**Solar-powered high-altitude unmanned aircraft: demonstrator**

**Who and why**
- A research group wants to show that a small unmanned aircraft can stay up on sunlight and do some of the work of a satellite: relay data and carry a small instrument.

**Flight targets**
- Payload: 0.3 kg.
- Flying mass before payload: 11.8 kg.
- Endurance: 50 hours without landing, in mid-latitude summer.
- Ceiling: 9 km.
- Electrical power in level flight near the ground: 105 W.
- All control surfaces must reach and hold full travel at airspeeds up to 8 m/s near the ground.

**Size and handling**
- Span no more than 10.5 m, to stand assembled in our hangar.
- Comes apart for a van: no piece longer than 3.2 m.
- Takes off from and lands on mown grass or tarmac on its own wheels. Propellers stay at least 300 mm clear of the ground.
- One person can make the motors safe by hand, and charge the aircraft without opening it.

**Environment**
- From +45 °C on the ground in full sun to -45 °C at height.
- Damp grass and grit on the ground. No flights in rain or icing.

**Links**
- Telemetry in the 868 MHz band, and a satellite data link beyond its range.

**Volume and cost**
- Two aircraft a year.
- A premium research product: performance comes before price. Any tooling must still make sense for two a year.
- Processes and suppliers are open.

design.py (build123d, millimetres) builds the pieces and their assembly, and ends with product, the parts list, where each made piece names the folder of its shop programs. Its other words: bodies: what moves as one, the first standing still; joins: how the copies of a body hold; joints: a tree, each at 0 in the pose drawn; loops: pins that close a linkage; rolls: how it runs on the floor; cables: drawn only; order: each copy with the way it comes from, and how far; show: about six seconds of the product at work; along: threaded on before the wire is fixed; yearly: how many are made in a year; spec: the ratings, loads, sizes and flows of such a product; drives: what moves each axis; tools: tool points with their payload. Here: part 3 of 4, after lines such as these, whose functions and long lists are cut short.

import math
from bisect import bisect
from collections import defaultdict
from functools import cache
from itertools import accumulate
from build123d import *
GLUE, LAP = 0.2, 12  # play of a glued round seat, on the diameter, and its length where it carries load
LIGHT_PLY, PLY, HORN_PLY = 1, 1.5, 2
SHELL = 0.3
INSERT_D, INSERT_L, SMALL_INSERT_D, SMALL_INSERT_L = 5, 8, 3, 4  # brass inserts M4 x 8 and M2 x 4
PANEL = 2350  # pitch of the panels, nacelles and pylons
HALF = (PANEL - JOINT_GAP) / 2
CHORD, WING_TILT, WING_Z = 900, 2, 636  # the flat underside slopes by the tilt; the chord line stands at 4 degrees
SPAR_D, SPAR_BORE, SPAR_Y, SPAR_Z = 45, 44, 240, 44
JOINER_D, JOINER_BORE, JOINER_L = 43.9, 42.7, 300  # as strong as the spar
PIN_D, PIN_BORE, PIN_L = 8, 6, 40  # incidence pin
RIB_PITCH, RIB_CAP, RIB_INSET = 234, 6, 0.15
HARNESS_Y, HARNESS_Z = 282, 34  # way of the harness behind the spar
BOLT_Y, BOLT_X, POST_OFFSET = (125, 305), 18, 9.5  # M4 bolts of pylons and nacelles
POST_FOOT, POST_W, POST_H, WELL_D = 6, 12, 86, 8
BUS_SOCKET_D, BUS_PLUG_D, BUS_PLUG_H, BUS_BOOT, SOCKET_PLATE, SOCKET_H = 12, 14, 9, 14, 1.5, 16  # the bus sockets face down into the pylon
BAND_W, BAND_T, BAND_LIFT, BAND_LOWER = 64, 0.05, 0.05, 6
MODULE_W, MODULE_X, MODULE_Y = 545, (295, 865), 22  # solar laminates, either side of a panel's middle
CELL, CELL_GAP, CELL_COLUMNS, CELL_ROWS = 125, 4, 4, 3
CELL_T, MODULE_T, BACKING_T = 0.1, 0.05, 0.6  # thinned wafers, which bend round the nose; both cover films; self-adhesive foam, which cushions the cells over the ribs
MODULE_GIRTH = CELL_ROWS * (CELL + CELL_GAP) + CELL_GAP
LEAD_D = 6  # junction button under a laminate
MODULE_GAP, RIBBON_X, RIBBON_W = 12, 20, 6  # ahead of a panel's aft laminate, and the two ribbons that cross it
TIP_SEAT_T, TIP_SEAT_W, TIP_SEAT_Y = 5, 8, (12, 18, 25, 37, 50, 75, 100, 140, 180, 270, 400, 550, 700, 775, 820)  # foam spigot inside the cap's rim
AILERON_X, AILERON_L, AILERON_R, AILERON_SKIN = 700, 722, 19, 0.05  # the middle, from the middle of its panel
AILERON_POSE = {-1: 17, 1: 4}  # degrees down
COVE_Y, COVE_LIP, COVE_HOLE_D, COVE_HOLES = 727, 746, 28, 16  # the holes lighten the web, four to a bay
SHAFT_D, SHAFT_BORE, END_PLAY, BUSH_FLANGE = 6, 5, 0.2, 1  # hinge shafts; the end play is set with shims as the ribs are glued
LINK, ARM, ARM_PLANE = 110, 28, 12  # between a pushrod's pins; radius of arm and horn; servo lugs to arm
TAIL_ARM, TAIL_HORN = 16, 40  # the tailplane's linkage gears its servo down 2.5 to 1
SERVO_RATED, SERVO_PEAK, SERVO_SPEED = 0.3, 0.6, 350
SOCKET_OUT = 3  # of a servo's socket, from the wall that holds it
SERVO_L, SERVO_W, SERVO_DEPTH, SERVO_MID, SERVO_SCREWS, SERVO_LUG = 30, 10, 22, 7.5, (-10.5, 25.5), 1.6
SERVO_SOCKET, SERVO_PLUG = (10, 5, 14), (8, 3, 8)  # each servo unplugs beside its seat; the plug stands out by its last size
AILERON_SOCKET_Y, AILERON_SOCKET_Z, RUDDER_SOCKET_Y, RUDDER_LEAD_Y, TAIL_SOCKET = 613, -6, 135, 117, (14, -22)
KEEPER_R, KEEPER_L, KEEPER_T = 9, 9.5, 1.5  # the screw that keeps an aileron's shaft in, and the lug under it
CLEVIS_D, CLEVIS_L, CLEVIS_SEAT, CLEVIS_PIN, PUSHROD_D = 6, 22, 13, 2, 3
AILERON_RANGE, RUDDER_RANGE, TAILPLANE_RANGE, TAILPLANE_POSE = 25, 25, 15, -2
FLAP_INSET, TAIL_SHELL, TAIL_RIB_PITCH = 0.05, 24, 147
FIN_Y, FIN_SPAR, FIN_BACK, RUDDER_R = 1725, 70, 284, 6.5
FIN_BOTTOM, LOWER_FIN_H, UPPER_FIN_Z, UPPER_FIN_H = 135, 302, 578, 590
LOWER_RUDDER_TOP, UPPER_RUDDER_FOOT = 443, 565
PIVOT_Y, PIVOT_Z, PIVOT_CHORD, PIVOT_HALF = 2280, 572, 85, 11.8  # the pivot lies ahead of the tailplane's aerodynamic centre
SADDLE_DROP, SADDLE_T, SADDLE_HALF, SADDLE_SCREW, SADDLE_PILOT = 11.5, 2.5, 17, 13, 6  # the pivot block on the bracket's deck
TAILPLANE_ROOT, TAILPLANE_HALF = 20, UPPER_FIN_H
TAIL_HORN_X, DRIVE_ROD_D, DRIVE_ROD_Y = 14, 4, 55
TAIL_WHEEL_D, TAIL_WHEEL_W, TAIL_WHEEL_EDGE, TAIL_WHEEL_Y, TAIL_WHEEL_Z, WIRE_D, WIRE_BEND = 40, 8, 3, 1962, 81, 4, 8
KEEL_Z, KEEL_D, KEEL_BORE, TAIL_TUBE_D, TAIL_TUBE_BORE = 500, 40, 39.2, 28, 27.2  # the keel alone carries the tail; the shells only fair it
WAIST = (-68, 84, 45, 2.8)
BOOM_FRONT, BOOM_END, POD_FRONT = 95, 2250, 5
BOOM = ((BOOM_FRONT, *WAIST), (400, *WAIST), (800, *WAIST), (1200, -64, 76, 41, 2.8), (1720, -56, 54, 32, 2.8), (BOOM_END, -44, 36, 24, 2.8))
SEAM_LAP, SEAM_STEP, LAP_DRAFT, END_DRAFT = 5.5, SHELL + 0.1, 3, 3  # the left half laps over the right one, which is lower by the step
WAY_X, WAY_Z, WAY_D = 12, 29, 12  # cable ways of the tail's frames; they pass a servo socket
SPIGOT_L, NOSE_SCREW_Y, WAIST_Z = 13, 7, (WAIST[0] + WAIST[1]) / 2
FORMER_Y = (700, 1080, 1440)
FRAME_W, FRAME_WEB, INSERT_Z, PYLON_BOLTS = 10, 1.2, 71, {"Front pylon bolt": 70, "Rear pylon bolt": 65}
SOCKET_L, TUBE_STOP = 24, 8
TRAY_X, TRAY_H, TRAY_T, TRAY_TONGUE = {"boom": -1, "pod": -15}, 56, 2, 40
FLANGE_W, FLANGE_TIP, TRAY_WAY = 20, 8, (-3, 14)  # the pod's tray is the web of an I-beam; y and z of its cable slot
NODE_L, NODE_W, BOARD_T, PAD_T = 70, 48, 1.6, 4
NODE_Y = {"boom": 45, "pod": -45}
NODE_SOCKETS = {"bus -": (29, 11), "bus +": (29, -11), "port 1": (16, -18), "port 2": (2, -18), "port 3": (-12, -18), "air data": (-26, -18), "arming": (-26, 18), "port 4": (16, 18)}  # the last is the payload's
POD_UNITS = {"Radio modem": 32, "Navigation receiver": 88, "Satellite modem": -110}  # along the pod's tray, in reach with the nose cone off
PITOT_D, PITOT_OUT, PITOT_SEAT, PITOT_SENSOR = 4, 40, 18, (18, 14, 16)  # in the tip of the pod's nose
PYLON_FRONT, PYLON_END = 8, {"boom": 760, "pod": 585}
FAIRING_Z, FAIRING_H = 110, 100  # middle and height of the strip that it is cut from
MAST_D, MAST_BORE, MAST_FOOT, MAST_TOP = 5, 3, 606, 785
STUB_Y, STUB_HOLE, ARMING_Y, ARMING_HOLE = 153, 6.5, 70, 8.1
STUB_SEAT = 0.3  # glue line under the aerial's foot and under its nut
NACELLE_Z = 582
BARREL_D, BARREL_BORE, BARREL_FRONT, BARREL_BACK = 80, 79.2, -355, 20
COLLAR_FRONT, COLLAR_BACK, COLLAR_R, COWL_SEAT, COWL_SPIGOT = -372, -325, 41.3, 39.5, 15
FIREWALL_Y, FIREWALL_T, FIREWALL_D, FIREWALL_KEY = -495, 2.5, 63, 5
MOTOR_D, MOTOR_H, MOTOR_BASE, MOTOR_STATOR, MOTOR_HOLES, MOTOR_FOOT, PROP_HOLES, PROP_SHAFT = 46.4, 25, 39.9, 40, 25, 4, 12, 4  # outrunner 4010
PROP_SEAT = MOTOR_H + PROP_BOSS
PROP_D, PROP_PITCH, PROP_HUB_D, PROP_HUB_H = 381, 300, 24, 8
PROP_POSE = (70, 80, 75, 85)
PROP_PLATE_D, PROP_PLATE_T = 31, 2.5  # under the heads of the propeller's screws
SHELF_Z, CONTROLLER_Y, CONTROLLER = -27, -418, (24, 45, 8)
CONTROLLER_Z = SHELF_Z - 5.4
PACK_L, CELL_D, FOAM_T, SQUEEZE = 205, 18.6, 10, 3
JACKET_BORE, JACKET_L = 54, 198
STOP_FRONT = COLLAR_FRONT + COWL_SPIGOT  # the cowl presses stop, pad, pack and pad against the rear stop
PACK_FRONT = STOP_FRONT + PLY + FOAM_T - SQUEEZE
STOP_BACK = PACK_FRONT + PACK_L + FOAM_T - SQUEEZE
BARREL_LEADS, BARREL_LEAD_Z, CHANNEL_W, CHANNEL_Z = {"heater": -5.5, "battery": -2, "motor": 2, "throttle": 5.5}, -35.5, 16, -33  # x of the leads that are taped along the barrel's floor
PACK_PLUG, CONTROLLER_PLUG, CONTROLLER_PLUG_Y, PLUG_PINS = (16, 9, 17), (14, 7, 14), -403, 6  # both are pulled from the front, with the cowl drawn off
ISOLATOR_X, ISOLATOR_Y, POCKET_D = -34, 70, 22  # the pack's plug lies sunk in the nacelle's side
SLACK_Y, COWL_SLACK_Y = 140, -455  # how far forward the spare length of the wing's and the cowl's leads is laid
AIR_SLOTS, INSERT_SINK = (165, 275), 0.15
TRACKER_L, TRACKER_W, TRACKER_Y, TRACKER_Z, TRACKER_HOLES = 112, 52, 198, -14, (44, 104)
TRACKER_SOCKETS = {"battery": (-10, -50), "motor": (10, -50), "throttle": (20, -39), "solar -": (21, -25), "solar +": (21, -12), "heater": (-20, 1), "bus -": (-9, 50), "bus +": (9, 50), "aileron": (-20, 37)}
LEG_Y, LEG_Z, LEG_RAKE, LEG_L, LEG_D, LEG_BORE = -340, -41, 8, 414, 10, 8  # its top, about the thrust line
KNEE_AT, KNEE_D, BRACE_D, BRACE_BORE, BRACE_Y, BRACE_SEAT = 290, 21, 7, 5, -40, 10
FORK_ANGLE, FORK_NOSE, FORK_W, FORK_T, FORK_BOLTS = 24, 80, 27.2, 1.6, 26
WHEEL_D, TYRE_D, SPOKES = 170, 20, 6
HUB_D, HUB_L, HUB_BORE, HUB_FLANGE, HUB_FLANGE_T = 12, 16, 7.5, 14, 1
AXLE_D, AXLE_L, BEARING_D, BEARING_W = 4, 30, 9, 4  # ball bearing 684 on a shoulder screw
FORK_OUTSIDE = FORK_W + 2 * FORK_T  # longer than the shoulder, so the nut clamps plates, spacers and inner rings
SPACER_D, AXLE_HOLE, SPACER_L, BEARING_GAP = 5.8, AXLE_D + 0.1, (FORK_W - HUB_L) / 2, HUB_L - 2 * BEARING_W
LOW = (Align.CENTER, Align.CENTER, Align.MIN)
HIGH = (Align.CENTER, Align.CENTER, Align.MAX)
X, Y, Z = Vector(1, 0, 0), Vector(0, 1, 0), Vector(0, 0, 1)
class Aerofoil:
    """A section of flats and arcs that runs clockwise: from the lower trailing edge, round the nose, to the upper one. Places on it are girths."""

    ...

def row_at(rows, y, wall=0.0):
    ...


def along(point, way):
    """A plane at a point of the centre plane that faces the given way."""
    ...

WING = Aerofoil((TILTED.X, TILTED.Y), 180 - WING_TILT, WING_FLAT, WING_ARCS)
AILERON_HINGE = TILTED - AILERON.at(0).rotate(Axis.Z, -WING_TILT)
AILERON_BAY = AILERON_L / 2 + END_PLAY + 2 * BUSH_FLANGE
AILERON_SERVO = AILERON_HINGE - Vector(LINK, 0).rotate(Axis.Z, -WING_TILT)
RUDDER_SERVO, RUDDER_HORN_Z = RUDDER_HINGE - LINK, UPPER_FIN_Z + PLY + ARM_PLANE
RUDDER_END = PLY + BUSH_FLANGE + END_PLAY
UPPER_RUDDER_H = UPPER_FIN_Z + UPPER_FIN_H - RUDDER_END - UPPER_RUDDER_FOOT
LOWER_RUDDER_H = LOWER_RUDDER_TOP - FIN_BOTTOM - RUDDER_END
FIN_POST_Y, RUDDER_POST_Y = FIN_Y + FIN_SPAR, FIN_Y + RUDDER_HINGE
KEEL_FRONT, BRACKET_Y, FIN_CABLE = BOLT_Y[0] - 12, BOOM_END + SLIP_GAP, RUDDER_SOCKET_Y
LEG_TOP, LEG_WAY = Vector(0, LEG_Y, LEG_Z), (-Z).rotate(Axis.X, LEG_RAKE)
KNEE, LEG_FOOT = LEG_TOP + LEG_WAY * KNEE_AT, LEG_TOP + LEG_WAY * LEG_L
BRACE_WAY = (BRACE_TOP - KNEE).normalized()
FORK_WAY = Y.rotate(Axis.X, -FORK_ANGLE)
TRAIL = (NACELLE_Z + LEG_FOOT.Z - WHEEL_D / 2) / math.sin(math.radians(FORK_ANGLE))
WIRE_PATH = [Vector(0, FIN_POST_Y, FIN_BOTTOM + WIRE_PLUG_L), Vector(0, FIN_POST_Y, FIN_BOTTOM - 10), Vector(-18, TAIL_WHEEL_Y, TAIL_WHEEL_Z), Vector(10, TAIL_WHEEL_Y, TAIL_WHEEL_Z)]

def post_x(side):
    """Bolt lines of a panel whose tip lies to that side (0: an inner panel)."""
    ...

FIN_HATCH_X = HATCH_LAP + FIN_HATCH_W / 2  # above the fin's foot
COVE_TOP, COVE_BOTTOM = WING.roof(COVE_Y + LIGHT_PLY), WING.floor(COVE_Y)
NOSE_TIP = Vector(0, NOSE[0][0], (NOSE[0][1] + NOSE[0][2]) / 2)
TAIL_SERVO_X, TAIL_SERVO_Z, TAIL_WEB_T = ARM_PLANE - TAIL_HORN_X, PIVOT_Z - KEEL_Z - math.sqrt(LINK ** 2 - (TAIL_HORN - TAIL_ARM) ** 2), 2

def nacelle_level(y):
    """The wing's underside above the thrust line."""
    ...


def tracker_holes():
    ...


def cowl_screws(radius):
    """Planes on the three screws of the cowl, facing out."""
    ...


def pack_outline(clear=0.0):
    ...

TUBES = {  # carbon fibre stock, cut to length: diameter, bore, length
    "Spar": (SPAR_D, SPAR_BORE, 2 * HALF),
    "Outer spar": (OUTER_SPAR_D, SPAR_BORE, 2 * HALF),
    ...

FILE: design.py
def solar_laminate(aft):
    """Twelve thin cells between two films on a foam backing, as it lies on the wing. Each is cut in three, and each row is a string of its own, since the rows face different ways.
    The aft one has no button: two ribbons join it to the laminate in front."""
    begin = WING.upper(MODULE_Y) + aft * (MODULE_GIRTH + MODULE_GAP)
    with BuildPart() as laminate:
        with BuildSketch(Plane.YZ):
            add(WING.strip(begin, begin + MODULE_GIRTH, BAND_LIFT, BACKING_T + MODULE_T))
        extrude(amount=MODULE_W / 2, both=True)
        for column in range(CELL_COLUMNS):
            with BuildSketch(Plane.YZ.offset((column - (CELL_COLUMNS - 1) / 2) * MODULE_W / CELL_COLUMNS)):
                for row in range(CELL_ROWS):
                    front = begin + CELL_GAP + row * (CELL + CELL_GAP)
                    add(WING.strip(front, front + CELL, BAND_LIFT + BACKING_T, MODULE_T + CELL_T))
            extrude(amount=CELL / 2, both=True)
        if aft:
            for x in (-RIBBON_X, RIBBON_X):
                with BuildSketch(Plane.YZ.offset(x - RIBBON_W / 2)):
                    add(WING.strip(begin - MODULE_GAP, begin + 2, BAND_LIFT + BACKING_T, MODULE_T + CELL_T))
                extrude(amount=RIBBON_W)
        else:
            with Locations(WING.tangent(WING.upper(HARNESS_Y)).offset(BAND_LIFT + MODULE_T)):
                Cylinder(LEAD_D / 2, 3, align=HIGH)
    return laminate.part


def make_battery():
    """Three rings of six cells in a heater film and a sleeve, with a pull tape and a socket on the front end."""
    with BuildPart() as pack:
        for ring in range(3):
            with BuildSketch(Plane.XY.offset(PACK_L - 65 - 66 * ring)):
                add(pack_outline())
            extrude(amount=65)
        Cylinder(CELL_D + 4, PACK_L, align=LOW)
        Box(PACK_PLUG[0] - 2, PACK_PLUG[1] - 1, PLUG_PINS, align=LOW, mode=Mode.SUBTRACT)
    return pack.part


def make_battery_jacket():
    """Insulates the pack and wedges it in the barrel; its slit is opened over the leads."""
    with BuildPart() as jacket:
        with BuildSketch():
            Circle(BARREL_D / 2)
            Circle(JACKET_BORE / 2, mode=Mode.SUBTRACT)
            Rectangle(CHANNEL_W, BARREL_D, align=(Align.CENTER, Align.MIN), mode=Mode.SUBTRACT)
        extrude(amount=JACKET_L)
    return jacket.part


def block(length, width, height):
    """A closed electronic unit."""
    with BuildPart() as unit:
        Box(length, width, height, align=LOW)
        fillet(unit.edges().filter_by(Axis.Z), 2)
        chamfer(unit.edges().group_by(Axis.Z)[-1], 0.8)
    return unit.part


def make_motor_controller():
    with BuildPart() as unit:
        add(block(*CONTROLLER))
        with Locations((0, CONTROLLER_PLUG_Y - CONTROLLER_Y, CONTROLLER[2])):
            Box(CONTROLLER_PLUG[0] - 2, CONTROLLER_PLUG[1] - 1, PLUG_PINS, align=HIGH, mode=Mode.SUBTRACT)
    return unit.part


def make_panel_connector():
    """The socket on a panel's bus lead; its mouth is flush with the wing's underside, at z = 0."""
    with BuildPart() as connector:
        Cylinder(BUS_SOCKET_D / 2, SOCKET_H, align=LOW)
        with Locations((0, 0, SOCKET_PLATE)):
            Cylinder(BUS_SOCKET_D / 2 + 2, 1.5, align=LOW)
        Cylinder(BUS_SOCKET_D / 2 - 2, PLUG_PINS + 2, align=LOW, mode=Mode.SUBTRACT)
    return connector.part


def make_panel_plug():
    """The angled plug on a pylon's lead, which leaves forward."""
    with BuildPart() as plug:
        Cylinder(BUS_SOCKET_D / 2 - 2, PLUG_PINS + 1, align=LOW)
        with Locations((0, 0, -0.2)):
            Cylinder(BUS_SOCKET_D / 2 - 2, 0.2, align=LOW)
            Cylinder(BUS_PLUG_D / 2, BUS_PLUG_H, align=HIGH)
            Box(BUS_PLUG_H, BUS_BOOT, BUS_PLUG_H, align=(Align.CENTER, Align.MAX, Align.MAX))
    return plug.part


def make_airspeed_probe():
    """A pitot-static tube along z, on the case of its sensor."""
    with BuildPart() as probe:
        Cylinder(PITOT_D / 2, PITOT_SEAT + PITOT_OUT, align=LOW)
        fillet(probe.edges().sort_by(Axis.Z)[-1], 1.2)
        Box(*PITOT_SENSOR, align=HIGH)
        with Locations((0, 0, PITOT_SEAT + PITOT_OUT)):
            Hole(0.6, 8)
            with Locations((0, 0, -4 * PITOT_D)):
                Cylinder(0.4, PITOT_D + 1, rotation=(0, 90, 0), mode=Mode.SUBTRACT)  # static ports
    return probe.part


def make_navigation_antenna():
    with BuildPart() as antenna:
        Cylinder(10, 16, align=LOW)
        fillet(antenna.edges().sort_by(Axis.Z)[-1], 5)
        Cone(4, 7, 8, align=HIGH)
        Cylinder((MAST_D + GLUE) / 2, 8, align=HIGH, mode=Mode.SUBTRACT)
    return antenna.part


def make_stub_aerial():
    with BuildPart() as aerial:
        Cone(6, 4, 32, align=LOW)
        fillet(aerial.edges().sort_by(Axis.Z)[-1], 3)
        Cylinder(STUB_HOLE / 2 - 0.08, 9, align=HIGH)
        with BuildSketch(Plane.XY.offset(-SHELL - SEAM_STEP - STUB_SEAT - 0.15)):  # its anchor nut, inside the belly
            RectangleRounded(11, 32, 2)
        extrude(amount=-1.5)
    return aerial.part


def make_arming_socket():
    with BuildPart() as socket:
        Cylinder(6, 1.5, align=LOW)
        Cylinder((ARMING_HOLE - GLUE) / 2, 12, align=HIGH)
        with Locations((0, 0, 1.5)):
            Hole(2.75, 10)
    return socket.part


def make_arming_plug():
    with BuildPart() as plug:
        Cylinder(4, 8, align=LOW)
        fillet(plug.edges().sort_by(Axis.Z)[-1], 1.5)
        Cylinder(2.75, 9, align=HIGH)
    return plug.part


# ================================================================ layout: each copy's place, what holds it, and the order of assembly
places, bodies, joins = defaultdict(list), defaultdict(list, airframe=[]), []
joints, loops, drives, cables, wheels = [], [], [], [], []
HAND = {1: "left", -1: "right"}

MAIN_AXLE = Z * NACELLE_Z + LEG_FOOT + FORK_WAY * TRAIL
WHEELBASE = Vector(0, TAIL_WHEEL_Y, TAIL_WHEEL_Z) - MAIN_AXLE
GROUND_ANGLE = math.degrees(math.asin((WHEEL_D - TAIL_WHEEL_D) / 2 / WHEELBASE.length) + math.atan2(WHEELBASE.Z, WHEELBASE.Y))
STANCE = Pos(MAIN_AXLE) * Rot(-GROUND_ANGLE, 0, 0) * Pos(-MAIN_AXLE)  # it sits back about the main axles, onto both tail wheels


def lay(piece, place, body="airframe"):
    places[piece].append(STANCE * (place.location if isinstance(place, Plane) else place))
    bodies[body].append(name := f"{piece}-{len(places[piece])}")
    return name


def fix(how, copy, *others):
    joins.extend([copy, other, how] for other in others)


def put(copies, *moves):
    """A step: the copies come in by these straight moves, given from their place outward."""
    step, moves = {"put": [copies] if isinstance(copies, str) else list(copies)}, [way(STANCE, move) for move in moves]
    if len(moves) == 1:
        step.update({"from": list(moves[0].normalized()), "travel": round(moves[0].length, 1)})
    elif moves:
        step["path"] = [list(move) for move in moves]
    return step


def group(name, steps, *moves):
    return [{"group": name, "steps": steps}, put("@" + name, *moves)]


def point(frame, *local):
    return (frame * Pos(*local)).position


def way(frame, *local):
    return point(frame, *local) - frame.position


def pin_line(frame):
    """Where the frame's z axis lies, as the aircraft stands."""
    return {"at": list(point(STANCE, frame.position)), "axis": list(way(STANCE * frame, Z))}


def hinge(name, on, frame, limits=None, **more):
    """A joint about the frame's z axis, that moves the body of the same name."""
    joints.append({"name": name, "type": "hinge", "on": on, "moves": name, **pin_line(frame), **({"range": limits} if limits else {}), **more})


SPANWISE = Rot(0, 90, 0)  # turns a piece's z along the span
AFTWARD, FORWARD, UPSIDE_DOWN, UPRIGHT = Rot(-90, 0, 0), Rot(90, 0, 0), Rot(180, 0, 0), Rot(0, -90, 0)


def wrap(film):
    """A step: a covering is laid round its frame from the nose, and smoothed down on the ribs."""
    return {"put": [film], "in_place": "wound"}


def lay_linkage(surface, frame, pose, reach, radii=(ARM, ARM), over=False):
    """Servo, pushrod and hinge of a control surface. The frame stands on the hinge: x away from the servo, y along the arms, z the axis.
    The radii are the servo arm's and the horn's; over turns the servo over. Gives the servo's frame and steps, the pushrod's steps and its two pins."""
    arm, rod, gearing = f"{surface} servo", f"{surface} pushrod", radii[1] / radii[0]
    shaft, horn_eye = X * -math.sqrt(LINK ** 2 - (radii[1] - radii[0]) ** 2), Y.rotate(Axis.Z, pose) * radii[1]
    arm_eye = lambda angle: shaft + Y.rotate(Axis.Z, angle) * radii[0]
    turn = Aerofoil.solve(lambda angle: (horn_eye - arm_eye(angle)).length - LINK, 60, -60)
    slant = math.degrees(math.asin((horn_eye - arm_eye(turn)).Y / LINK))
    mount = frame * Pos(shaft) * Rot(0, 180 * over, 0) * Pos(0, 0, -ARM_PLANE)
    case, output = lay("Servo case", mount), lay("Servo output" if gearing == 1 else "Short servo output", mount * Rot(0, 0, turn), arm)
    screws = [lay("Servo screw", mount * Pos(x, 0, SERVO_LUG)) for x in SERVO_SCREWS]
    ends = [frame * Pos(arm_eye(turn)) * Rot(0, 0, slant), frame * Pos(horn_eye) * Rot(0, 0, slant + 180)]
    pushrod = lay("Pushrod", ends[0] * Pos(CLEVIS_SEAT, 0, 0) * SPANWISE, rod)
    clevises = [lay("Clevis", end, rod) for end in ends]
    pins = [lay("Clevis pin", end * Pos(0, 0, -CLEVIS_D / 2), rod) for end in ends]
    fix("glue", pushrod, *clevises)
    for pin, clevis in zip(pins, clevises):
        fix("press", pin, clevis)
    hinge(surface, "airframe", frame, [-reach - pose, reach - pose])
    hinge(arm, "airframe", mount)
    hinge(rod, arm, ends[0])
    loops.append({"between": [rod, surface], **pin_line(ends[1])})
    drives.append({"joint": surface, "by": [case, output], "rated": SERVO_RATED * gearing, "peak": SERVO_PEAK * gearing, "speed": SERVO_SPEED / gearing, "brake": False})
    link = [put(pushrod), *(put(clevis, way(end, X) * -30) for clevis, end in zip(clevises, ends))]
    return mount, [put([case, output], way(mount, Z) * 40), put(screws, way(mount, Z) * 22)], group(rod, link, way(frame, Y) * 60), pins


def lay_servo_inserts(face, seat):
    """Two inserts in a seat, flush with the face. Gives their step."""
    inserts = [lay("Servo insert", face * Pos(x, 0, 0)) for x in SERVO_SCREWS]
    fix("press", seat, *inserts)  # knurled, and set with heat
    return put(inserts, way(face, Z) * 20)


def lay_lead_plug(piece, mouth, socket):
    plug = lay(piece, mouth)
    fix("press", plug, socket)  # gripped by the socket's spring contacts, and pulled by hand
    return plug


def lay_servo_socket(face, wall):
    """A servo's socket in a wall, with the servo's plug in it. Gives their steps."""
    mouth = face * Pos(0, 0, SOCKET_OUT)
    socket = lay("Servo socket", mouth)
    fix("glue", socket, wall)
    return [put(socket, way(face, Z) * 20), put(lay_lead_plug("Servo plug", mouth, socket), way(face, Z) * 20)]


def lay_aileron(origin, side, servo_rib):
    """The aileron turns on three bushes of its own; its shaft goes in dry, and a screw at the tip rib keeps it.
    Gives the middle of the hinge, the steps that fit out the servo's rib, and the aileron's."""
    name, pose = f"{HAND[side]} aileron", AILERON_POSE[side]
    centre = origin * Pos(side * AILERON_X, AILERON_HINGE.X, AILERON_HINGE.Y) * Rot(-WING_TILT, 0, 0)
    flap = centre * Rot(-pose, 0, 0)
    ends = (-AILERON_L / 2, -AILERON_L / 4, HORN_PLY / 2, AILERON_L / 4, AILERON_L / 2 - LIGHT_PLY)
    ribs = [lay("Aileron rib", flap * Pos(x, 0, 0), name) for x in ends]
    bushes = [lay("Hinge bush", flap * Pos(x + LIGHT_PLY * (out > 0), 0, 0) * Rot(0, 90 * out, 0), name) for x, out in zip(ends[::2], (-1, 1, 1))]
    edge, cover, horn = lay("Aileron edge", flap * Pos(-AILERON_L / 2, 0, 0), name), lay("Aileron skin", flap, name), lay("Aileron horn", flap, name)
    tip = origin * Pos(side * HALF, AILERON_HINGE.X, AILERON_HINGE.Y) * Rot(0, -90 * side, 0)
    head, shaft = lay("Shaft head", tip), lay("Aileron shaft", tip * Pos(0, 0, -KEEPER_T))
    keeper = lay("Keeper screw", tip * Pos(0, -KEEPER_R, -KEEPER_T) * UPSIDE_DOWN)
    for copy in (edge, cover):
        fix("glue", copy, *ribs)
    for bush, rib in zip(bushes, ribs[::2]):
        fix("glue", bush, rib)
    fix("glue", cover, edge)
    fix("glue", horn, ribs[2])
    fix("glue", head, shaft)
    mount, servo, link, pins = lay_linkage(name, centre * Plane((0, 0, 0), x_dir=Y, z_dir=-X).location, pose, AILERON_RANGE)
    seat = lay("Servo mount", mount * Pos(0, 0, -PLY))
    fix("glue", seat, servo_rib)
    socket = lay_servo_socket(origin * Pos(side * AILERON_X + ARM_PLANE + PLY, AILERON_SOCKET_Y, AILERON_SOCKET_Z) * SPANWISE, servo_rib)
    bench = [put(seat), lay_servo_inserts(mount * Pos(0, 0, -PLY), seat), put(servo_rib, X * -20), *servo, *socket]
    frame = [put(edge), put(ribs, way(flap, Y) * -40), put(bushes[0], X * -20), put(bushes[1:], X * 20), wrap(cover), put(horn, way(flap, Z) * -50)]
    hung = [*group(f"{name} shaft", [put(shaft), put(head, X * side * 20)], X * side * (TUBES["Aileron shaft"][2] + 10)), put(keeper, X * side * 20)]
    return centre, bench, [*group(name, frame, Y * 220), *hung, *link, put(pins, X * -30)]

def lay_panel(x, side):
    """A wing panel; side is the way to its tip, or 0 for an inner one. Gives its steps, the one that tapes its wells, its spar,
    the sockets of its incidence pins, and its bus sockets with their places."""
    origin, kind = Pos(x, 0, WING_Z), {0: "Inner", 1: "Left", -1: "Right"}[side]
    at = lambda dx, y=0.0, z=0.0: origin * Pos(dx, y, z)
    spar, slide = lay("Outer spar" if side else "Spar", at(-HALF, SPAR_Y, SPAR_Z) * SPANWISE), X * (PANEL + 20)
    stations = [end * k * RIB_PITCH for end in (-1, 1) if end != side for k in range(1, round(HALF / RIB_PITCH))] + [side * (AILERON_X - AILERON_BAY) / 2] * abs(side)
    light = {dx: lay("Rib", at(dx - LIGHT_PLY / 2)) for dx in stations}
    faces = {"end": HALF - PLY, "nacelle": BOLT_X + POST_OFFSET}  # inner faces of the ribs that carry bolt posts
    end_ribs = {end: lay("Cheek rib" if end == side else "Main rib", at(end * faces["end"] - PLY * (end < 0))) for end in (-1, 1)}
    inboard = -1 if x > 0 else 1
    middle = {end: lay("Main rib" if end == inboard else "Half rib", at(end * faces["nacelle"] - PLY * (end < 0))) for end in (-1, 1)}
    ribs, short, fittings, outboard = [*light.values(), *end_ribs.values(), middle[inboard]], [], [], {-1: [], 1: []}
    bays = {end: [rib for dx, rib in light.items() if dx * end > 0] for end in (-1, 1)}
    inward = lambda piece, end, face, y, z: lay(piece, at(end * faces[face], y, z) * Rot(0, -90 * end, 0))
    collars, pin_sockets, brackets, sockets = [inward("Spar collar", end, "nacelle", SPAR_Y, SPAR_Z) for end in (-1, 1)], {}, [], {}
    braces = {}
    for end, collar in zip((-1, 1), collars):
        pin_sockets[end] = inward("Tip socket" if end == side else "Pin socket", end, "end", AILERON_HINGE.X, AILERON_HINGE.Y)
        fix("glue", collar, spar, middle[end])
        fix("glue", pin_sockets[end], end_ribs[end])
        if end != side:
            mouth = origin * WING.tangent(WING.lower(HARNESS_Y), end * (PANEL / 2 - BOLT_X)).location * UPSIDE_DOWN
            bays[end].append(inward("Spar collar", end, "end", SPAR_Y, SPAR_Z))
            brackets.append(lay("Socket bracket", mouth * Rot(0, 0, 90 - 90 * end)))
            sockets[end] = mouth, lay("Panel connector", mouth)
            fix("glue", bays[end][-1], spar, end_ribs[end])
            fix("glue", brackets[-1], end_ribs[end], sockets[end][1])
        if abs(x + end * PANEL / 2) == PANEL:  # this end carries a boom
            dx = end * (PANEL / 2 - BOLT_X)
            braces[dx] = lay(f"{HAND[end].title()} spar brace", at(dx))
            bays[end].append(braces[dx])
            fix("glue", braces[dx], spar, end_ribs[end])
    if side:
        bay = side * AILERON_X
        cheeks = {-1: lay("Cheek rib", at(bay - AILERON_BAY - PLY)), 1: lay("Cheek rib", at(bay + AILERON_BAY))}
        short = [*(lay("Short rib", at(bay + dx)) for dx in (-AILERON_L / 4, AILERON_L / 4)), lay("Servo rib", at(bay + ARM_PLANE))]
        web = lay("Cove web", at(bay - AILERON_BAY, COVE_Y, (COVE_TOP + COVE_BOTTOM) / 2))
        centre, servo, flap = lay_aileron(origin, side, short[2])
        bushes = {end: lay("Hinge bush", centre * Pos(end * AILERON_BAY, 0, 0) * Rot(0, -90 * end, 0)) for end in (-1, 1)}
        edges = [lay("Outer trailing edge", at(-HALF if side > 0 else bay + AILERON_BAY)), lay("Tip trailing edge", at(bay + AILERON_BAY if side > 0 else -HALF))]
        fix("glue", edges[0], *light.values(), middle[inboard], end_ribs[-side], cheeks[-side])
        fix("glue", edges[1], end_ribs[side], cheeks[side])
        fix("glue", web, *short, *cheeks.values())
        for end in (-1, 1):
            fix("glue", bushes[end], cheeks[end])
        fittings = [put(web, Z * 120), *(put(bushes[end], X * -end * 10, Y * 200) for end in (-1, 1))]
        ribs += cheeks.values()
        outboard[side] = [put([cheeks[-1], short[0]], slide), *group(f"{HAND[side]} servo rib", servo, slide), put([short[1], cheeks[1]], slide)]
    else:
        edges = [lay("Inner trailing edge", at(-HALF))]
        fix("glue", edges[0], *ribs)
    posts = []
    for dx in post_x(side):
        for y in BOLT_Y:
            posts.append(lay("Left post" if dx >= 0 else "Right post", at(dx, y, WING.floor(y))))
            fix("glue", posts[-1], (middle if abs(dx) == BOLT_X else end_ribs)[int(math.copysign(1, dx))])
            if dx in braces:
                fix("glue", posts[-1], braces[dx])
    nose, upper, lower = (lay(piece, origin) for piece in ("Nose shell", f"{kind} upper film", f"{kind} lower film"))
    laminates = [lay("Solar laminate", at(end * dx)) for end in (-1, 1) for dx in MODULE_X]
    aft = lay("Aft laminate", at(inboard * MODULE_X[0]))  # on the side away from the aileron
    for copy in (spar, nose, upper, lower):
        fix("glue", copy, *ribs, *short, middle[-inboard])
    for film in (upper, lower):
        fix("glue", film, nose, *edges)
    fix("glue", upper, *laminates, aft)
    steps = [put(spar), put(end_ribs[-1], slide), *outboard[-1], put([*bays[-1], middle[-1]], slide), put(collars, slide), put([middle[1], *bays[1]], slide), *outboard[1], put(end_ribs[1], slide),
             put(edges, Vector(0, 40, -10)), put(posts, Z * 130), put(pin_sockets.values(), Z * 60), *fittings, put(brackets, Z * -40), put([socket for _, socket in sockets.values()], Z * 130),
             put(nose, Y * -140), put(lower, Z * -90), put(upper, Z * 160), put(laminates, Z * 100), put(aft, Vector(0, 30, 100))]
    if side:
        patch, seat, cap = lay("Wing hatch", at(bay)), lay("Tip seat", at(side * (HALF + TIP_SEAT_T / 2))), lay(f"{kind} tip cap", at(side * HALF))
        fix("glue", patch, lower)
        fix("glue", seat, end_ribs[side], cap)
        steps += [put(patch, Z * -30), *flap, put(seat, X * side * 30), put(cap, X * side * 60)]
    tape = lay("Well tape", origin)
    fix("glue", tape, *laminates[::len(MODULE_X)])
    return steps, put(tape, Z * 40), spar, pin_sockets, sockets


def lay_wheel(name, frame):
    """A main wheel on the frame's z axis. Gives its steps."""
    wheel, hub, tyre = (lay(piece, frame, name) for piece in ("Wheel", "Wheel hub", "Tyre"))
    fix("glue", wheel, hub, tyre)
    steps, axis = [put(wheel), put(hub, way(frame, Z) * -30), put(tyre, way(frame, Z) * 40)], way(frame, Z)
    for end, z in ((-1, -HUB_L / 2), (1, HUB_L / 2 - BEARING_W)):
        outer, inner = lay("Bearing outer ring", frame * Pos(0, 0, z), name), lay("Bearing inner ring", frame * Pos(0, 0, z))
        fix("press", outer, hub)
        steps.append(put([outer, inner], axis * end * 20))
    steps.insert(-1, put(lay("Bearing spacer", frame * Pos(0, 0, -BEARING_GAP / 2)), axis * 20))
    hinge(name, "airframe", frame)
    wheels.append([name, tyre])
    return steps


def lay_gear(origin, title, collar, root):
    """Leg, brace, fork and wheel under a nacelle. Gives their steps."""
    leg = lay("Leg", origin * along(LEG_TOP + LEG_WAY, LEG_WAY).location)
    brace = lay("Brace", origin * along(KNEE + BRACE_WAY * BRACE_SEAT, BRACE_WAY).location)
    knee, fork = lay("Knee", origin * Pos(LEG_FOOT)), origin * Plane(LEG_FOOT, x_dir=FORK_WAY, z_dir=X).location
    plates = [lay("Fork plate", fork * Pos(0, 0, end * (FORK_W + FORK_T) / 2)) for end in (-1, 1)]
    screws = [lay("Fork screw", fork * Pos(end * FORK_BOLTS / 2, 0, FORK_OUTSIDE / 2)) for end in (-1, 1)]
    nuts = [lay("Lock nut", fork * Pos(dx, 0, -FORK_OUTSIDE / 2) * UPSIDE_DOWN) for dx in (-FORK_BOLTS / 2, FORK_BOLTS / 2, TRAIL)]
    hub = fork * Pos(TRAIL, 0, 0)
    axle, spacers = lay("Axle", hub * Pos(0, 0, FORK_OUTSIDE / 2 - AXLE_L)), [lay("Axle spacer", hub * Pos(0, 0, z)) for z in (HUB_L / 2, -HUB_L / 2 - SPACER_L)]
    fix("glue", leg, collar, knee)
    fix("glue", brace, root, knee)
    return [put(brace, BRACE_WAY * -60), put(knee, BRACE_WAY * -60), put(leg, LEG_WAY * (LEG_L + 40)), put(plates[0], X * -30), put(plates[1], X * 30), put(screws, X * 50), put(nuts[:2], X * -20),
            *group(f"{title} wheel", [*lay_wheel(f"{title} wheel", hub), put(spacers[0], X * 20), put(spacers[1], X * -20)], Z * -200), put(axle, X * 60), put(nuts[2], X * -20)]


def lay_plug(place, wall):
    """A socket in a wall that faces -x, with the plug that closes its circuit. Gives their steps."""
    socket = lay("Arming socket", place * UPRIGHT)
    fix("glue", socket, wall)
    return [put(socket, X * -30), put(lay_lead_plug("Arming plug", place * UPRIGHT * Pos(0, 0, 1.5), socket), X * -30)]


def lay_nacelle(x, title, pose):
    """A nacelle with its drive, battery, tracker and leg. Gives the steps that build it and bolt it under its panel, and the propeller's."""
    origin, rotor = Pos(x, 0, NACELLE_Z), f"{title} propeller"
    root, tail, collar, cowl = (lay(piece, origin) for piece in ("Nacelle root", "Nacelle tail", "Leg collar", "Cowl"))
    barrel = lay("Barrel", origin * Pos(0, BARREL_FRONT, 0) * AFTWARD)
    inserts = [lay("Insert", origin * Pos(dx, y, nacelle_level(y) - INSERT_SINK)) for y in BOLT_Y for dx in (-BOLT_X, BOLT_X)]
    bolts = [lay("Nacelle bolt", Pos(x + dx, y, WING_Z + WING.floor(y) + POST_FOOT)) for y in BOLT_Y for dx in (-BOLT_X, BOLT_X)]
    board = lay("Tracker board", origin * Pos(0, TRACKER_Y, TRACKER_Z))
    board_screws = [lay("Tapping screw", origin * Pos(dx, TRACKER_Y + dy, TRACKER_Z + BOARD_T)) for dx, dy in tracker_holes()]
    in_barrel = lambda piece, y: lay(piece, origin * Pos(0, y, 0) * AFTWARD)
    battery, jacket = in_barrel("Battery", PACK_FRONT), in_barrel("Battery jacket", PACK_FRONT + (PACK_L - JACKET_L) / 2)
    stops = [in_barrel("Front battery stop", STOP_FRONT), in_barrel("Rear battery stop", STOP_BACK)]
    pads = [in_barrel("Front battery pad", STOP_FRONT + PLY), in_barrel("Battery pad", STOP_BACK - FOAM_T)]
    pack_plug = lay_lead_plug("Pack plug", origin * Pos(0, PACK_FRONT, 0) * FORWARD, battery)
    isolator = lay_plug(origin * Pos(ISOLATOR_X, ISOLATOR_Y, 0), root)
    motor = origin * Pos(0, FIREWALL_Y, 0) * FORWARD
    firewall = lay("Firewall", motor * Pos(0, 0, -FIREWALL_T))
    base, stator = lay("Motor base", motor), lay("Motor stator", motor)
    motor_screws = [lay("Motor screw", motor * Rot(0, 0, 90 * k) * Pos(MOTOR_HOLES / 2, 0, -FIREWALL_T) * UPSIDE_DOWN) for k in range(4)]
    controller = lay("Motor controller", origin * Pos(0, CONTROLLER_Y, CONTROLLER_Z))
    controller_plug = lay_lead_plug("Controller plug", origin * Pos(0, CONTROLLER_PLUG_Y, CONTROLLER_Z + CONTROLLER[2]), controller)
    cowl_fixings = [(lay("Tapping screw", origin * plane.location), plane.z_dir) for plane in cowl_screws(COLLAR_R)]
    turning = motor * Rot(0, 0, pose)
    bell, blades = lay("Motor bell", turning, rotor), lay("Left propeller" if x > 0 else "Right propeller", turning * Pos(0, 0, PROP_SEAT), rotor)
    plate, spinner = (lay(piece, turning * Pos(0, 0, PROP_SEAT + PROP_HUB_H), rotor) for piece in ("Propeller plate", "Spinner"))
    prop_screws = [lay("Propeller screw", turning * Rot(0, 0, 90 * k) * Pos(PROP_HOLES / 2, 0, PROP_SEAT + PROP_HUB_H + PROP_PLATE_T), rotor) for k in range(4)]
    fix("glue", root, tail, barrel)
    fix("press", root, *inserts)  # knurled, and set with heat
    fix("glue", barrel, collar, stops[1])
    fix("glue", cowl, firewall, controller)
    fix("glue", battery, jacket)
    fix("press", barrel, jacket, *pads)
    fix("glue", spinner, plate)
    fix("glue", stops[0], pads[0])
    hinge(rotor, "airframe", motor)
    drives.append({"joint": rotor, "by": [stator, bell], "rated": 0.3, "peak": 0.4, "speed": 27000, "brake": False})
    power = [put(cowl), put(firewall, Y * 160), put([base, stator, bell], Y * -60), put(motor_screws, Y * 160), put(controller, Z * 3, Y * 100), put(controller_plug, Z * 10, Y * 80)]
    steps = [put(root), put(inserts, Z * 40), put(board, Z * 100), put(board_screws, Z * 100), *isolator, put(tail, Y * 40), put(barrel, Y * -120), put(stops[1], Y * -240),
             put(collar, Y * -60), *lay_gear(origin, title, collar, root), put(pads[1], Y * -250), *group(f"{title} battery", [put(pads[0]), put(battery, Y * 30), put(jacket, Y * 220)], Y * -250),
             put(stops[0], Y * -40), put(pack_plug, Y * -40), *group(f"{title} power unit", power, Y * -60), *(put(copy, out * 20) for copy, out in cowl_fixings)]
    return [*group(f"{title} nacelle", steps, Z * -130), put(bolts, Z * 140)], [put(blades, Y * -30), *group(f"{title} spinner", [put(plate), put(spinner, Y * -20)], Y * -30), put(prop_screws, Y * -60)]


def lay_fin(origin, hand, post):
    """Fin, rudder and tail wheel on a boom. Gives their steps."""
    name, x = f"{hand} rudder", origin.position.X
    fin = lambda z: Pos(x, FIN_Y, z) * UPRIGHT
    flap = lambda z: Pos(x, RUDDER_POST_Y, z) * UPRIGHT
    spar, shaft = lay("Fin spar", Pos(x, FIN_POST_Y, FIN_BOTTOM)), lay("Rudder shaft", Pos(x, RUDDER_POST_Y, FIN_BOTTOM - 1.5), name)
    mount, servo, link, pins = lay_linkage(name, Plane((x, RUDDER_POST_Y, RUDDER_HORN_Z), x_dir=Y, z_dir=-Z).location, 0, RUDDER_RANGE, over=True)
    fix("glue", spar, post)
    steps = [put(spar, Z * 750), put(shaft, Z * 750)]
    for up, half, foot, height, flap_foot, flap_height in ((1, "Upper", UPPER_FIN_Z, UPPER_FIN_H, UPPER_RUDDER_FOOT, UPPER_RUDDER_H), (-1, "Lower", FIN_BOTTOM, LOWER_FIN_H, FIN_BOTTOM + RUDDER_END, LOWER_RUDDER_H)):
        out, bays = Z * up * (height + 60), round(height / TAIL_RIB_PITCH)
        inner_z, outer_z = (foot, foot + height - PLY)[::up]
        fairing, root, tip = lay(f"{half} fin fairing", origin), lay("Fin root rib", fin(inner_z)), lay("Fin tip rib", fin(outer_z))
        ribs = [lay("Fin rib", fin(foot + k * height / bays)) for k in range(1, bays)]
        nose = lay("Long tail nose" if up > 0 else "Short tail nose", fin(foot + height / 2))
        web, cover = lay(f"{half} fin web", fin(foot + PLY) * Pos(0, FIN_BACK - LIGHT_PLY, 0)), lay(f"{half} fin skin", fin(foot + height / 2))
        bush = lay("Hinge bush", Pos(x, RUDDER_POST_Y, outer_z) * UPSIDE_DOWN if up > 0 else Pos(x, RUDDER_POST_Y, outer_z + PLY))
        for copy in (spar, nose, web, cover):
            fix("glue", copy, root, tip, *ribs)
        fix("glue", fairing, spar, root)
        fix("glue", bush, tip)
        flap_ribs = [lay("Rudder rib", flap(flap_foot + k * (flap_height - LIGHT_PLY) / bays), name) for k in range(bays + 1)]
        seats, drive, closing = [], [], []
        if up > 0:
            flap_ribs.append(lay("Rudder rib", flap(RUDDER_HORN_Z + HORN_PLY / 2), name))
            horn, patch = lay("Rudder horn", flap(RUDDER_HORN_Z), name), lay("Fin hatch", fin(foot + FIN_HATCH_X))
            fix("glue", horn, flap_ribs[-1])
            fix("glue", patch, cover)
            seats, closing = [lay_servo_inserts(mount * Pos(0, 0, -PLY), fairing)], [put(patch, X * 40), put(horn, X * 40)]
            drive = [*servo, *lay_servo_socket(Pos(x, FIN_Y + RUDDER_SOCKET_Y, foot + PLY) * Rot(0, 0, 90), root)]
        edge, flap_cover = lay(f"{half} rudder edge", flap(flap_foot), name), lay(f"{half} rudder skin", flap(flap_foot + flap_height / 2), name)
        for copy in (shaft, edge, flap_cover):
            fix("glue", copy, *flap_ribs)
        fix("glue", flap_cover, edge)
        steps += [put(fairing, out), *seats, put(root, out), *drive, put(ribs, out), put(nose, Y * -40), put(web, out), put(flap_ribs, out), put(edge, Y * 30), wrap(flap_cover),
                  *group(f"{hand} {half.lower()} fin tip", [put(tip), put(bush, Z * -up * 20)], Z * up * 30), wrap(cover), *closing]
    wheel_name, hub = f"{hand} tail wheel", Pos(x, TAIL_WHEEL_Y, TAIL_WHEEL_Z) * SPANWISE
    plug, leg = lay("Wire plug", Pos(x, FIN_POST_Y, FIN_BOTTOM)), lay("Tail wheel leg", Pos(x, 0, 0) * Pos(WIRE_PATH[0]))
    collars = [lay("Wheel collar", hub * turn * Pos(0, 0, TAIL_WHEEL_W / 2 + END_PLAY)) for turn in (UPSIDE_DOWN, Location())]
    wheel = lay("Tail wheel", hub, wheel_name)
    fix("glue", plug, spar, leg)
    fix("glue", leg, *collars)
    hinge(wheel_name, "airframe", hub)
    wheels.append([wheel_name, wheel])
    return [*steps, *link, put(pins, Z * -30), put(plug, Z * -60), put(leg, Z * -60), put(collars[0], X * 40), put(wheel, X * 40), put(collars[1], X * 40)]


def lay_tailplane(origin, hand, bracket):
    """The all-moving tailplane is built on the bench with its pivot block and pushrod; two screws and a pin hold it on the bracket.
    Gives the servo's steps and the tailplane's."""
    name = f"{hand} tailplane"
    pivot = origin * Pos(0, PIVOT_Y, PIVOT_Z - KEEL_Z)
    plane = pivot * Rot(-TAILPLANE_POSE, 0, 0)
    at = lambda dx, y=0.0: plane * Pos(dx, y - PIVOT_CHORD, 0)
    saddle, bushes = lay("Pivot block", pivot), [lay("Pivot bush", pivot * Pos(end * PIVOT_HALF, 0, 0) * Rot(0, 90 * end, 0)) for end in (-1, 1)]
    inserts = [lay("Saddle insert", pivot * Pos(0, end * SADDLE_SCREW, -SADDLE_DROP)) for end in (-1, 1)]
    screws = [lay("Saddle screw", pivot * Pos(0, end * SADDLE_SCREW, SADDLE_T - SADDLE_DROP)) for end in (-1, 1)]
    spar = lay("Tailplane spar", at(-TAILPLANE_ROOT - TAILPLANE_HALF, PIVOT_CHORD) * SPANWISE, name)
    horns = [lay("Tailplane horn", at(end * TAIL_HORN_X, PIVOT_CHORD), name) for end in (-1, 1)]
    drive_rod = lay("Drive rod", at(-TUBES["Drive rod"][2] / 2, PIVOT_CHORD + DRIVE_ROD_Y) * SPANWISE, name)
    mount, servo, link, pins = lay_linkage(name, pivot * Plane((-TAIL_HORN_X, 0, 0), x_dir=Z, z_dir=-X).location, TAILPLANE_POSE, TAILPLANE_RANGE, (TAIL_ARM, TAIL_HORN))
    socket = lay_servo_socket(origin * Plane((TAIL_SOCKET[0], BRACKET_Y, TAIL_SOCKET[1]), x_dir=Z, z_dir=Y).location, bracket)
    fix("glue", saddle, *bushes)
    fix("press", bracket, *inserts)  # knurled, and set with heat
    for horn in horns:
        fix("glue", horn, spar, drive_rod)
    bench = [put(saddle), put(bushes[0], X * -30), put(bushes[1], X * 30), put(spar, X * 680), put(horns[0], X * -640), put(horns[1], X * 640), *link, put(pins[1], X * -30), put(drive_rod, X * 70)]
    for end in (-1, 1):
        first, bays = min(end * TAILPLANE_ROOT, end * (TAILPLANE_ROOT + TAILPLANE_HALF)), round(TAILPLANE_HALF / TAIL_RIB_PITCH)
        inner_x, outer_x = (first, first + TAILPLANE_HALF - PLY)[::end]
        root, tip = lay("Tailplane root rib", at(inner_x), name), lay("Tailplane tip rib", at(outer_x), name)
        ribs = [root, *(lay("Tailplane rib", at(first + k * TAILPLANE_HALF / bays), name) for k in range(1, bays)), tip]
        nose, edge = lay("Long tail nose", at(first + TAILPLANE_HALF / 2), name), lay("Tailplane edge", at(first), name)
        cover = lay("Tailplane skin", at(first + TAILPLANE_HALF / 2), name)
        for copy in (spar, nose, edge, cover):
            fix("glue", copy, *ribs)
        fix("glue", root, drive_rod)
        bench += [put(ribs, X * end * (TAILPLANE_HALF + 30)), put(nose, way(plane, Y) * -40), put(edge, way(plane, Y) * 30), wrap(cover)]
    return [put(inserts, Z * 20), lay_servo_inserts(mount, bracket), *socket, *servo], [*group(name, bench, Z * 10, Y * 60, Z * 100), put(screws, Z * 40), put(pins[0], X * -30)]


def tray_place(origin, kind, y):
    """On the tray's +x face, with x pointing aft."""
    return origin * Plane((TRAY_X[kind] + TRAY_T, y, 0), x_dir=Y, z_dir=X).location


def lay_hull(x, bus, hand=None):
    """A boom, or without a hand the pod, with its pylon. Gives the steps that build it, plug it into the bus sockets and bolt it under a panel joint."""
    origin, kind = Pos(x, 0, KEEL_Z), "boom" if hand else "pod"
    title, front = f"{hand} boom" if hand else "pod", BOOM_FRONT if hand else POD_FRONT
    frames = [lay("Main frame" if hand else "Pod frame", origin * Pos(0, y, 0)) for y in BOLT_Y]
    inserts = [lay("Insert", origin * Pos(dx, y, INSERT_Z - 3 + INSERT_L)) for y in BOLT_Y for dx in (-BOLT_X, BOLT_X)]
    plate, seat = lay(f"{kind.title()} tray", origin * Pos(TRAY_X[kind], 0, 0)), tray_place(origin, kind, NODE_Y[kind])
    pad, node = lay("Damping pad", seat), lay("Autopilot board", seat * Pos(0, 0, PAD_T))
    shells = {side: lay(f"{HAND[side].title()} {kind} shell", origin) for side in (-1, 1)}
    pylon = lay("Pylon", origin)
    fairings = [lay("Pylon nose", origin * Pos(0, PYLON_FRONT, FAIRING_Z) * UPRIGHT), lay(f"{kind.title()} fairing", origin * Pos(0, PYLON_END[kind], FAIRING_Z) * Rot(0, 0, 180) * UPRIGHT)]
    cone = lay("Nose cone" if hand else "Pod nose cone", origin * Pos(0, front, 0))
    cone_screws = [lay("Tapping screw", origin * Pos(side * (WAIST[2] + 0.02), front + NOSE_SCREW_Y, WAIST_Z) * Rot(0, 90 * side, 0)) for side in (-1, 1)]
    bolts = [lay(bolt, Pos(x + dx, y, WING_Z + WING.floor(y) + POST_FOOT)) for bolt, y in zip(PYLON_BOLTS, BOLT_Y) for dx in (-BOLT_X, BOLT_X)]
    plugs = [lay_lead_plug("Panel plug", mouth, socket) for mouth, socket in bus]  # they go in while the hull hangs a hand's length below the wing
    in_seam = [lay("Harness grommet", origin * Pos(0, HARNESS_Y, WAIST[1]))]  # trapped as the halves close
    for k, bush in enumerate(inserts):
        fix("press", bush, frames[k // 2])  # knurled, and set with heat
    fix("glue", plate, pad)
    fix("glue", node, pad)  # the pad is self-adhesive on both faces, and is renewed with the board
    fix("glue", *shells.values())  # in both laps, with a gap-filling methacrylate
    fix("glue", pylon, *fairings, *shells.values())
    fitted = [put(inserts, Z * -12, Y * -30, Z * 60), put(pad, X * 70), put(node, X * 70)]
    if hand:
        keel, formers = lay("Keel tube", origin * Pos(0, KEEL_FRONT, 0) * AFTWARD), [lay(f"{which} former", origin * Pos(0, y, 0)) for which, y in zip(("Front", "Middle", "Rear"), FORMER_Y)]
        posts = [lay("Fin post", origin * Pos(0, FIN_POST_Y, 0)), lay("Rudder post", origin * Pos(0, RUDDER_POST_Y, 0))]
        tubes = [lay("Tail tube", origin * Pos(0, y + TUBE_STOP, 0) * AFTWARD) for y in (FIN_POST_Y, RUDDER_POST_Y)]
        bracket = lay("Tail bracket", origin * Pos(0, PIVOT_Y, 0))
        fix("glue", keel, plate, *frames, posts[0])
        fix("glue", tubes[0], *posts)
        fix("glue", tubes[1], posts[1], bracket)
        servo, tailplane = lay_tailplane(origin, hand, bracket)
        steps = [put(keel), put(frames, Y * -240), put(plate, Y * -60), *fitted, put(formers, Y * 1200), *(put(copy, Y * 60) for copy in (posts[0], tubes[0], posts[1], tubes[1], bracket)), *servo]
        in_seam.append(lay("Lead grommet", origin * Pos(0, FIN_Y + FIN_CABLE, row_at(BOOM, FIN_Y + FIN_CABLE)[2] + 0.2)))
        inside, outside = formers, [*lay_fin(origin, hand, posts[0]), *tailplane, put(cone, Y * -140)]
    else:
        flanges = [lay("Tray flange", origin * Pos(TRAY_X[kind] + TRAY_T / 2, 0, up * (TRAY_H + PLY) / 2)) for up in (-1, 1)]
        units = [lay(piece, tray_place(origin, kind, y)) for piece, y in POD_UNITS.items()]
        aerial = lay("Stub aerial", origin * Pos(0, STUB_Y, WAIST[0] - STUB_SEAT) * UPSIDE_DOWN)
        probe = lay("Airspeed probe", origin * Pos(NOSE_TIP + Y * (front + PITOT_SEAT)) * FORWARD)
        for copy in (plate, *flanges):
            fix("glue", copy, *frames)
        fix("glue", plate, *flanges)
        fix("glue", plate, *units)  # on hook-and-loop tape
        fix("glue", aerial, shells[-1])
        fix("glue", probe, cone)
        steps = [put(plate), put(flanges[0], Z * -20), put(flanges[1], Z * 20), put(frames, Y * 240), *fitted, put(units, X * 70)]
        in_seam.append(aerial)
        inside, outside = [], [*lay_plug(origin * Pos(-WAIST[2], ARMING_Y, WAIST_Z), shells[-1]), *group("pod nose", [put(cone), put(probe, Y * 300)], Y * -170)]
    for shell in shells.values():
        fix("glue", shell, *frames, *inside)
    steps += [put(shells[-1], X * -110), put(in_seam, X * 30), put(shells[1], X * 110), put(pylon, Z * 60), put(fairings, Z * 60), *outside, put(cone_screws[0], X * -20), put(cone_screws[1], X * 20)]
    return [put(plugs, way(bus[0][0], Z) * -30), *group(title, steps, Z * -700 if hand else Z * -140), put(bolts, Z * 200)], pylon


STATIONS = (("right outer", -1), ("right inner", 0), ("left inner", 0), ("left outer", 1))


def lay_aircraft():
    order, last, bus = [], [], []
    for k, (title, side) in enumerate(STATIONS):
        x = (k - 1.5) * PANEL
        steps, tape, spar, pin_sockets, sockets = lay_panel(x, side)
        nacelle, propeller = lay_nacelle(x, title, PROP_POSE[k])
        if side <= 0:  # the joiner and the pin stay in the panel on their -x side
            joint = Pos(x + PANEL / 2, 0, WING_Z)
            joiner = lay("Joiner", joint * Pos(-JOINER_L / 2, SPAR_Y, SPAR_Z) * SPANWISE)
            pin = lay("Incidence pin", joint * Pos(-PIN_L / 2, AILERON_HINGE.X, AILERON_HINGE.Y) * SPANWISE)
            fix("glue", joiner, spar)
            fix("glue", pin, pin_sockets[1])
            steps.append(put([joiner, pin], X * JOINER_L))
        order += group(f"{title} panel", [*steps, *nacelle, tape], *([X * JOINER_L] if k else []))
        last += propeller
        bus.append(sockets)
    films = {level: [f"Right {level} film-1", f"Inner {level} film-1", f"Inner {level} film-2", f"Left {level} film-1"] for level in ("upper", "lower")}
    for k, hand in enumerate(("right", None, "left")):
        x = (k - 1) * PANEL
        strip, band = lay("Joint strip", Pos(x, 0, WING_Z)), lay("Joint band" if hand else "Centre band", Pos(x, 0, WING_Z))
        fix("glue", strip, *films["lower"][k:k + 2])  # strip and band are self-adhesive, and are peeled off to part the panels
        fix("glue", band, *films["upper"][k:k + 2])
        steps, pylon = lay_hull(x, (bus[k][1], bus[k + 1][-1]), hand)
        order += [put(strip, Z * -60), *steps, put(band, Vector(0, -270, 130))]
        if not hand:
            mast, antenna = lay("Mast", Pos(0, BOLT_Y[0], MAST_FOOT)), lay("Navigation antenna", Pos(0, BOLT_Y[0], MAST_TOP))
            fix("glue", mast, pylon, antenna)
            order += [put(mast, Z * 150), put(antenna, Z * 30)]
    return order + last


order = lay_aircraft()

# ================================================================ cables
POWER, BUS, SOLAR, PHASE = (4, "red rubber"), (4, "grey rubber"), (2.5, "red rubber"), (2, "yellow rubber")
SIGNAL, PIGTAIL, COAX = (3, "black rubber"), (1.5, "black rubber"), (1.3, "black rubber")
CABLE_BEND = 3.6  # diameters


def cable(kind, origin, *corners):
    """A lead that runs straight from corner to corner, and round each in a bend."""
    d, finish = kind
    corners = [point(STANCE, Vector(origin) + Vector(corner)) for corner in corners]
    ways = [(b - a).normalized() for a, b in zip(corners, corners[1:])]
    through = [(corners[0], ways[0])]
    for corner, before, after in zip(corners[1:], ways, ways[1:]):
        lead = max(CABLE_BEND * d * math.tan(math.radians(before.get_angle(after) / 2)), 2 * d)
        through += [(corner - before * lead, before), (corner + after * lead, after)]
    through.append((corners[-1], ways[-1]))
    cables.append({"d": d, "finish": finish, "through": [["airframe", [round(v, 2) for v in place], [round(v, 4) for v in heading]] for place, heading in through]})


def wire_nacelle(x):
    origin = (x, 0, NACELLE_Z)

    def from_tracker(socket, level):
        dx, dy = TRACKER_SOCKETS[socket]
        return (dx, TRACKER_Y + dy, TRACKER_Z + BOARD_T), (dx, TRACKER_Y + dy, level)

    def along_barrel(lead, front):
        return (BARREL_LEADS[lead], BARREL_BACK - 50, BARREL_LEAD_Z), (BARREL_LEADS[lead], front, BARREL_LEAD_Z)

    def into_pack(lead):
        plug = PACK_FRONT - PACK_PLUG[2]
        return *along_barrel(lead, plug - 20), (BARREL_LEADS[lead], plug - 20, 0), (BARREL_LEADS[lead], plug, 0)

    def into_controller(lead, aside, level):
        """By a loop, which lets the cowl be drawn 150 forward before its plug is pulled."""
        plug = Vector(BARREL_LEADS[lead], CONTROLLER_PLUG_Y, CONTROLLER_Z + CONTROLLER[2] + CONTROLLER_PLUG[2])
        loop = (aside, COLLAR_FRONT - 22, -13), (aside, COWL_SLACK_Y, -7), (aside - 10, COWL_SLACK_Y, level)
        return *along_barrel(lead, COLLAR_FRONT - 2), *loop, (plug.X, plug.Y, level), plug

    shelf, front, link = CONTROLLER_Z + CONTROLLER[2] / 2, CONTROLLER_Y - CONTROLLER[1] / 2, ISOLATOR_X + 12
    cable(POWER, origin, *from_tracker("battery", 14), (0, ISOLATOR_Y + 2, 2), (link, ISOLATOR_Y + 2, 2))
    cable(POWER, origin, (link, ISOLATOR_Y - 2, -2), (-3, ISOLATOR_Y - 2, -2), *into_pack("battery"))
    cable(SIGNAL, origin, *from_tracker("heater", 10), (-18, 50, 16), *into_pack("heater"))
    cable(POWER, origin, *from_tracker("motor", 14), (10, 50, 10), *into_controller("motor", 22, 24))
    cable(SIGNAL, origin, *from_tracker("throttle", 8), (18, 50, 6), *into_controller("throttle", 28, 17))
    for k in (-1, 0, 1):
        vent = Vector(16.5, 0, 2.2 * k).rotate(Axis.Y, 45)
        cable(PHASE, origin, (5 * k, front, shelf), (5 * k, front - 12, shelf), vent + Y * (FIREWALL_Y + 18), vent + Y * (FIREWALL_Y - MOTOR_FOOT - 0.4))


def wire_panel(x, side):
    origin, drop = (x, 0, WING_Z), NACELLE_Z - WING_Z

    def into_wing(socket, aside, dx, dy, level):
        """From the tracker up through the feed hole, to that level in the wing. Its loop lets the nacelle hang 130 below while the plug is made."""
        sx, sy = TRACKER_SOCKETS[socket]
        board, skin_z = drop + TRACKER_Z + BOARD_T, WING.floor(HARNESS_Y)
        loop = (sx, TRACKER_Y + sy, board + 16), (aside, SLACK_Y, board + 16), (aside, SLACK_Y, board + 46)
        return (sx, TRACKER_Y + sy, board), *loop, (dx, HARNESS_Y + dy, skin_z - 15), (dx, HARNESS_Y + dy, HARNESS_Z + level)

    button = WING.roof(HARNESS_Y) - 3
    for end, sign in ((-1, "-"), (1, "+")):
        inner, outer = (end * dx for dx in MODULE_X)
        y, z = HARNESS_Y + 2.8, HARNESS_Z + 2.8
        cable(SOLAR, origin, *into_wing(f"solar {sign}", 20.5 + 5.5 * end, end * 2, 5.5, 2.8), (end * 30, y, z), (inner - end * 1.4, y - 2.8, z), (inner - end * 1.4, HARNESS_Y, button))
        cable(SOLAR, origin, (inner + end * 1.4, HARNESS_Y, button), (inner + end * 1.4, HARNESS_Y, z), (inner + end * 30, y, z), (outer - end * 30, y, z), (outer, HARNESS_Y, z), (outer, HARNESS_Y, button))
        if end != side:
            socket = WING.tangent(WING.lower(HARNESS_Y), end * (PANEL / 2 - BOLT_X)).offset(-SOCKET_H).origin
            cable(BUS, origin, *into_wing(f"bus {sign}", end * 3, end * 3, 0, -2), (socket.X, socket.Y, HARNESS_Z - 2), socket)
    if side:
        mouth = Vector(side * AILERON_X + ARM_PLANE + PLY + SOCKET_OUT, AILERON_SOCKET_Y, AILERON_SOCKET_Z)
        back, case = mouth - X * SERVO_SOCKET[2], Vector(side * AILERON_X + ARM_PLANE + SERVO_DEPTH, AILERON_SERVO.X, AILERON_SERVO.Y)
        cable(SIGNAL, origin, *into_wing("aileron", -15, 0, -5, 2.8), (side * 30, HARNESS_Y - 2.8, HARNESS_Z + 2.8), (back.X - 14, HARNESS_Y - 2.8, HARNESS_Z + 2.8), back - X * 14, back)
        cable(PIGTAIL, origin, case, case + X * 20, (case.X + 20, mouth.Y, mouth.Z), mouth + X * SERVO_PLUG[2])

def wire_hull(x, kind):
    origin, face = (x, 0, KEEL_Z), TRAY_X[kind] + TRAY_T
    board = face + PAD_T + BOARD_T

    def from_node(socket, out):
        dy, z = NODE_SOCKETS[socket]
        return (board, NODE_Y[kind] + dy, z), (out, NODE_Y[kind] + dy, z)

    for end, sign in ((-1, "-"), (1, "+")):  # each has a loop in the pylon, so that its plug is made with the hull 200 below the wing
        mouth = WING.tangent(WING.lower(HARNESS_Y), end * BOLT_X).offset(BUS_PLUG_H / 2)
        boot = mouth.origin + mouth.y_dir * BUS_BOOT + Z * (WING_Z - KEEL_Z)
        loop = (4 * end, HARNESS_Y, 95), (4 * end, SLACK_Y + 10, 95), (boot.X, SLACK_Y + 10, boot.Z + 1)
        out = board + 20 + 3 * end
        cable(BUS, origin, *from_node(f"bus {sign}", out), (out, BOLT_Y[0] - 45, 47), (4 * end, BOLT_Y[0] - 15, 47), (4 * end, HARNESS_Y, 47), *loop, boot)
    if kind == "boom":
        rudder = Vector(0, FIN_Y + RUDDER_SOCKET_Y, UPPER_FIN_Z + PLY + SOCKET_OUT - KEEL_Z)  # the mouths of the servos' sockets
        tail = Vector(TAIL_SOCKET[0], BRACKET_Y + SOCKET_OUT, TAIL_SOCKET[1])
        ends = {1: ((WAY_X, FIN_POST_Y + 20, WAY_Z), (0, rudder.Y, WAY_Z), rudder - Z * SERVO_SOCKET[2]), -1: ((WAY_X, RUDDER_POST_Y + 50, -WAY_Z), tail - Y * 60, tail - Y * SERVO_SOCKET[2])}
        for port, up in (("port 1", 1), ("port 2", -1)):
            past_frames = (32, BOLT_Y[0] - 25, up * 8), (32, BOLT_Y[1] + 25, up * 8)
            cable(SIGNAL, origin, *from_node(port, 32), *past_frames, (8, FORMER_Y[0] - 40, up * 38), (8, FORMER_Y[2] + 40, up * 38), (WAY_X, FIN_POST_Y - 50, up * WAY_Z), *ends[up])
        case, hole = Vector(0, FIN_Y + RUDDER_SERVO - SERVO_L / 2 - SERVO_MID, rudder.Z - 19), FIN_Y + RUDDER_LEAD_Y
        cable(PIGTAIL, origin, case, (6, rudder.Y + 8, case.Z), (3, hole, case.Z), (3, hole, rudder.Z + 22), rudder + Z * 22, rudder + Z * SERVO_PLUG[2])
        case, plug = Vector(TAIL_SERVO_X + SERVO_DEPTH, PIVOT_Y, TAIL_SERVO_Z + SERVO_MID), tail + Vector(SERVO_PLUG[1] / 2, SERVO_PLUG[2] / 2, 0)
        cable(PIGTAIL, origin, case, case + X * 7, (case.X + 7, plug.Y, plug.Z), plug)
        return
    radio, receiver, modem = POD_UNITS.values()
    sensor, (way_y, way_z) = NOSE_TIP + Y * (POD_FRONT + PITOT_SEAT + PITOT_SENSOR[2]), TRAY_WAY
    cable(SIGNAL, origin, *from_node("port 1", 13), (13, radio - 18, -8), (face + 12, radio - 18, -8))
    cable(SIGNAL, origin, *from_node("port 2", 25), (25, receiver - 10, -8), (face + 9, receiver - 10, -8))
    cable(SIGNAL, origin, *from_node("port 3", 13), (13, modem + 12, -8), (face + 13, modem + 12, -8))
    cable(SIGNAL, origin, *from_node("air data", 24), (24, -150, 15), (24, -150, 45), (24, -40, 45), (0, -40, 45), sensor)  # its loop lets the nose cone come right off
    cable(SIGNAL, origin, *from_node("arming", 6), (6, way_y, way_z), (-21, way_y, way_z), (-21, ARMING_Y, WAIST_Z), (12 - WAIST[2], ARMING_Y, WAIST_Z))
    cable(COAX, origin, (face + 11, radio + 18, -15), (face + 11, radio + 18, -44), (0, STUB_Y, -44), (0, STUB_Y, WAIST[0] + 9))
    cable(COAX, origin, (face + 9, receiver, 8), (3, receiver, 8), (0, receiver + 20, 41), (0, HARNESS_Y - 6, 41), (0, HARNESS_Y - 6, 95), (0, BOLT_Y[0], 95), (0, BOLT_Y[0], MAST_TOP - KEEL_Z))


def wire_aircraft():
    for k, (_, side) in enumerate(STATIONS):
        wire_nacelle((k - 1.5) * PANEL)
        wire_panel((k - 1.5) * PANEL, side)
    for k, kind in enumerate(("boom", "pod", "boom")):
        wire_hull((k - 1) * PANEL, kind)


wire_aircraft()


def copies(piece, shape):
    return [place * shape for place in places[piece]]
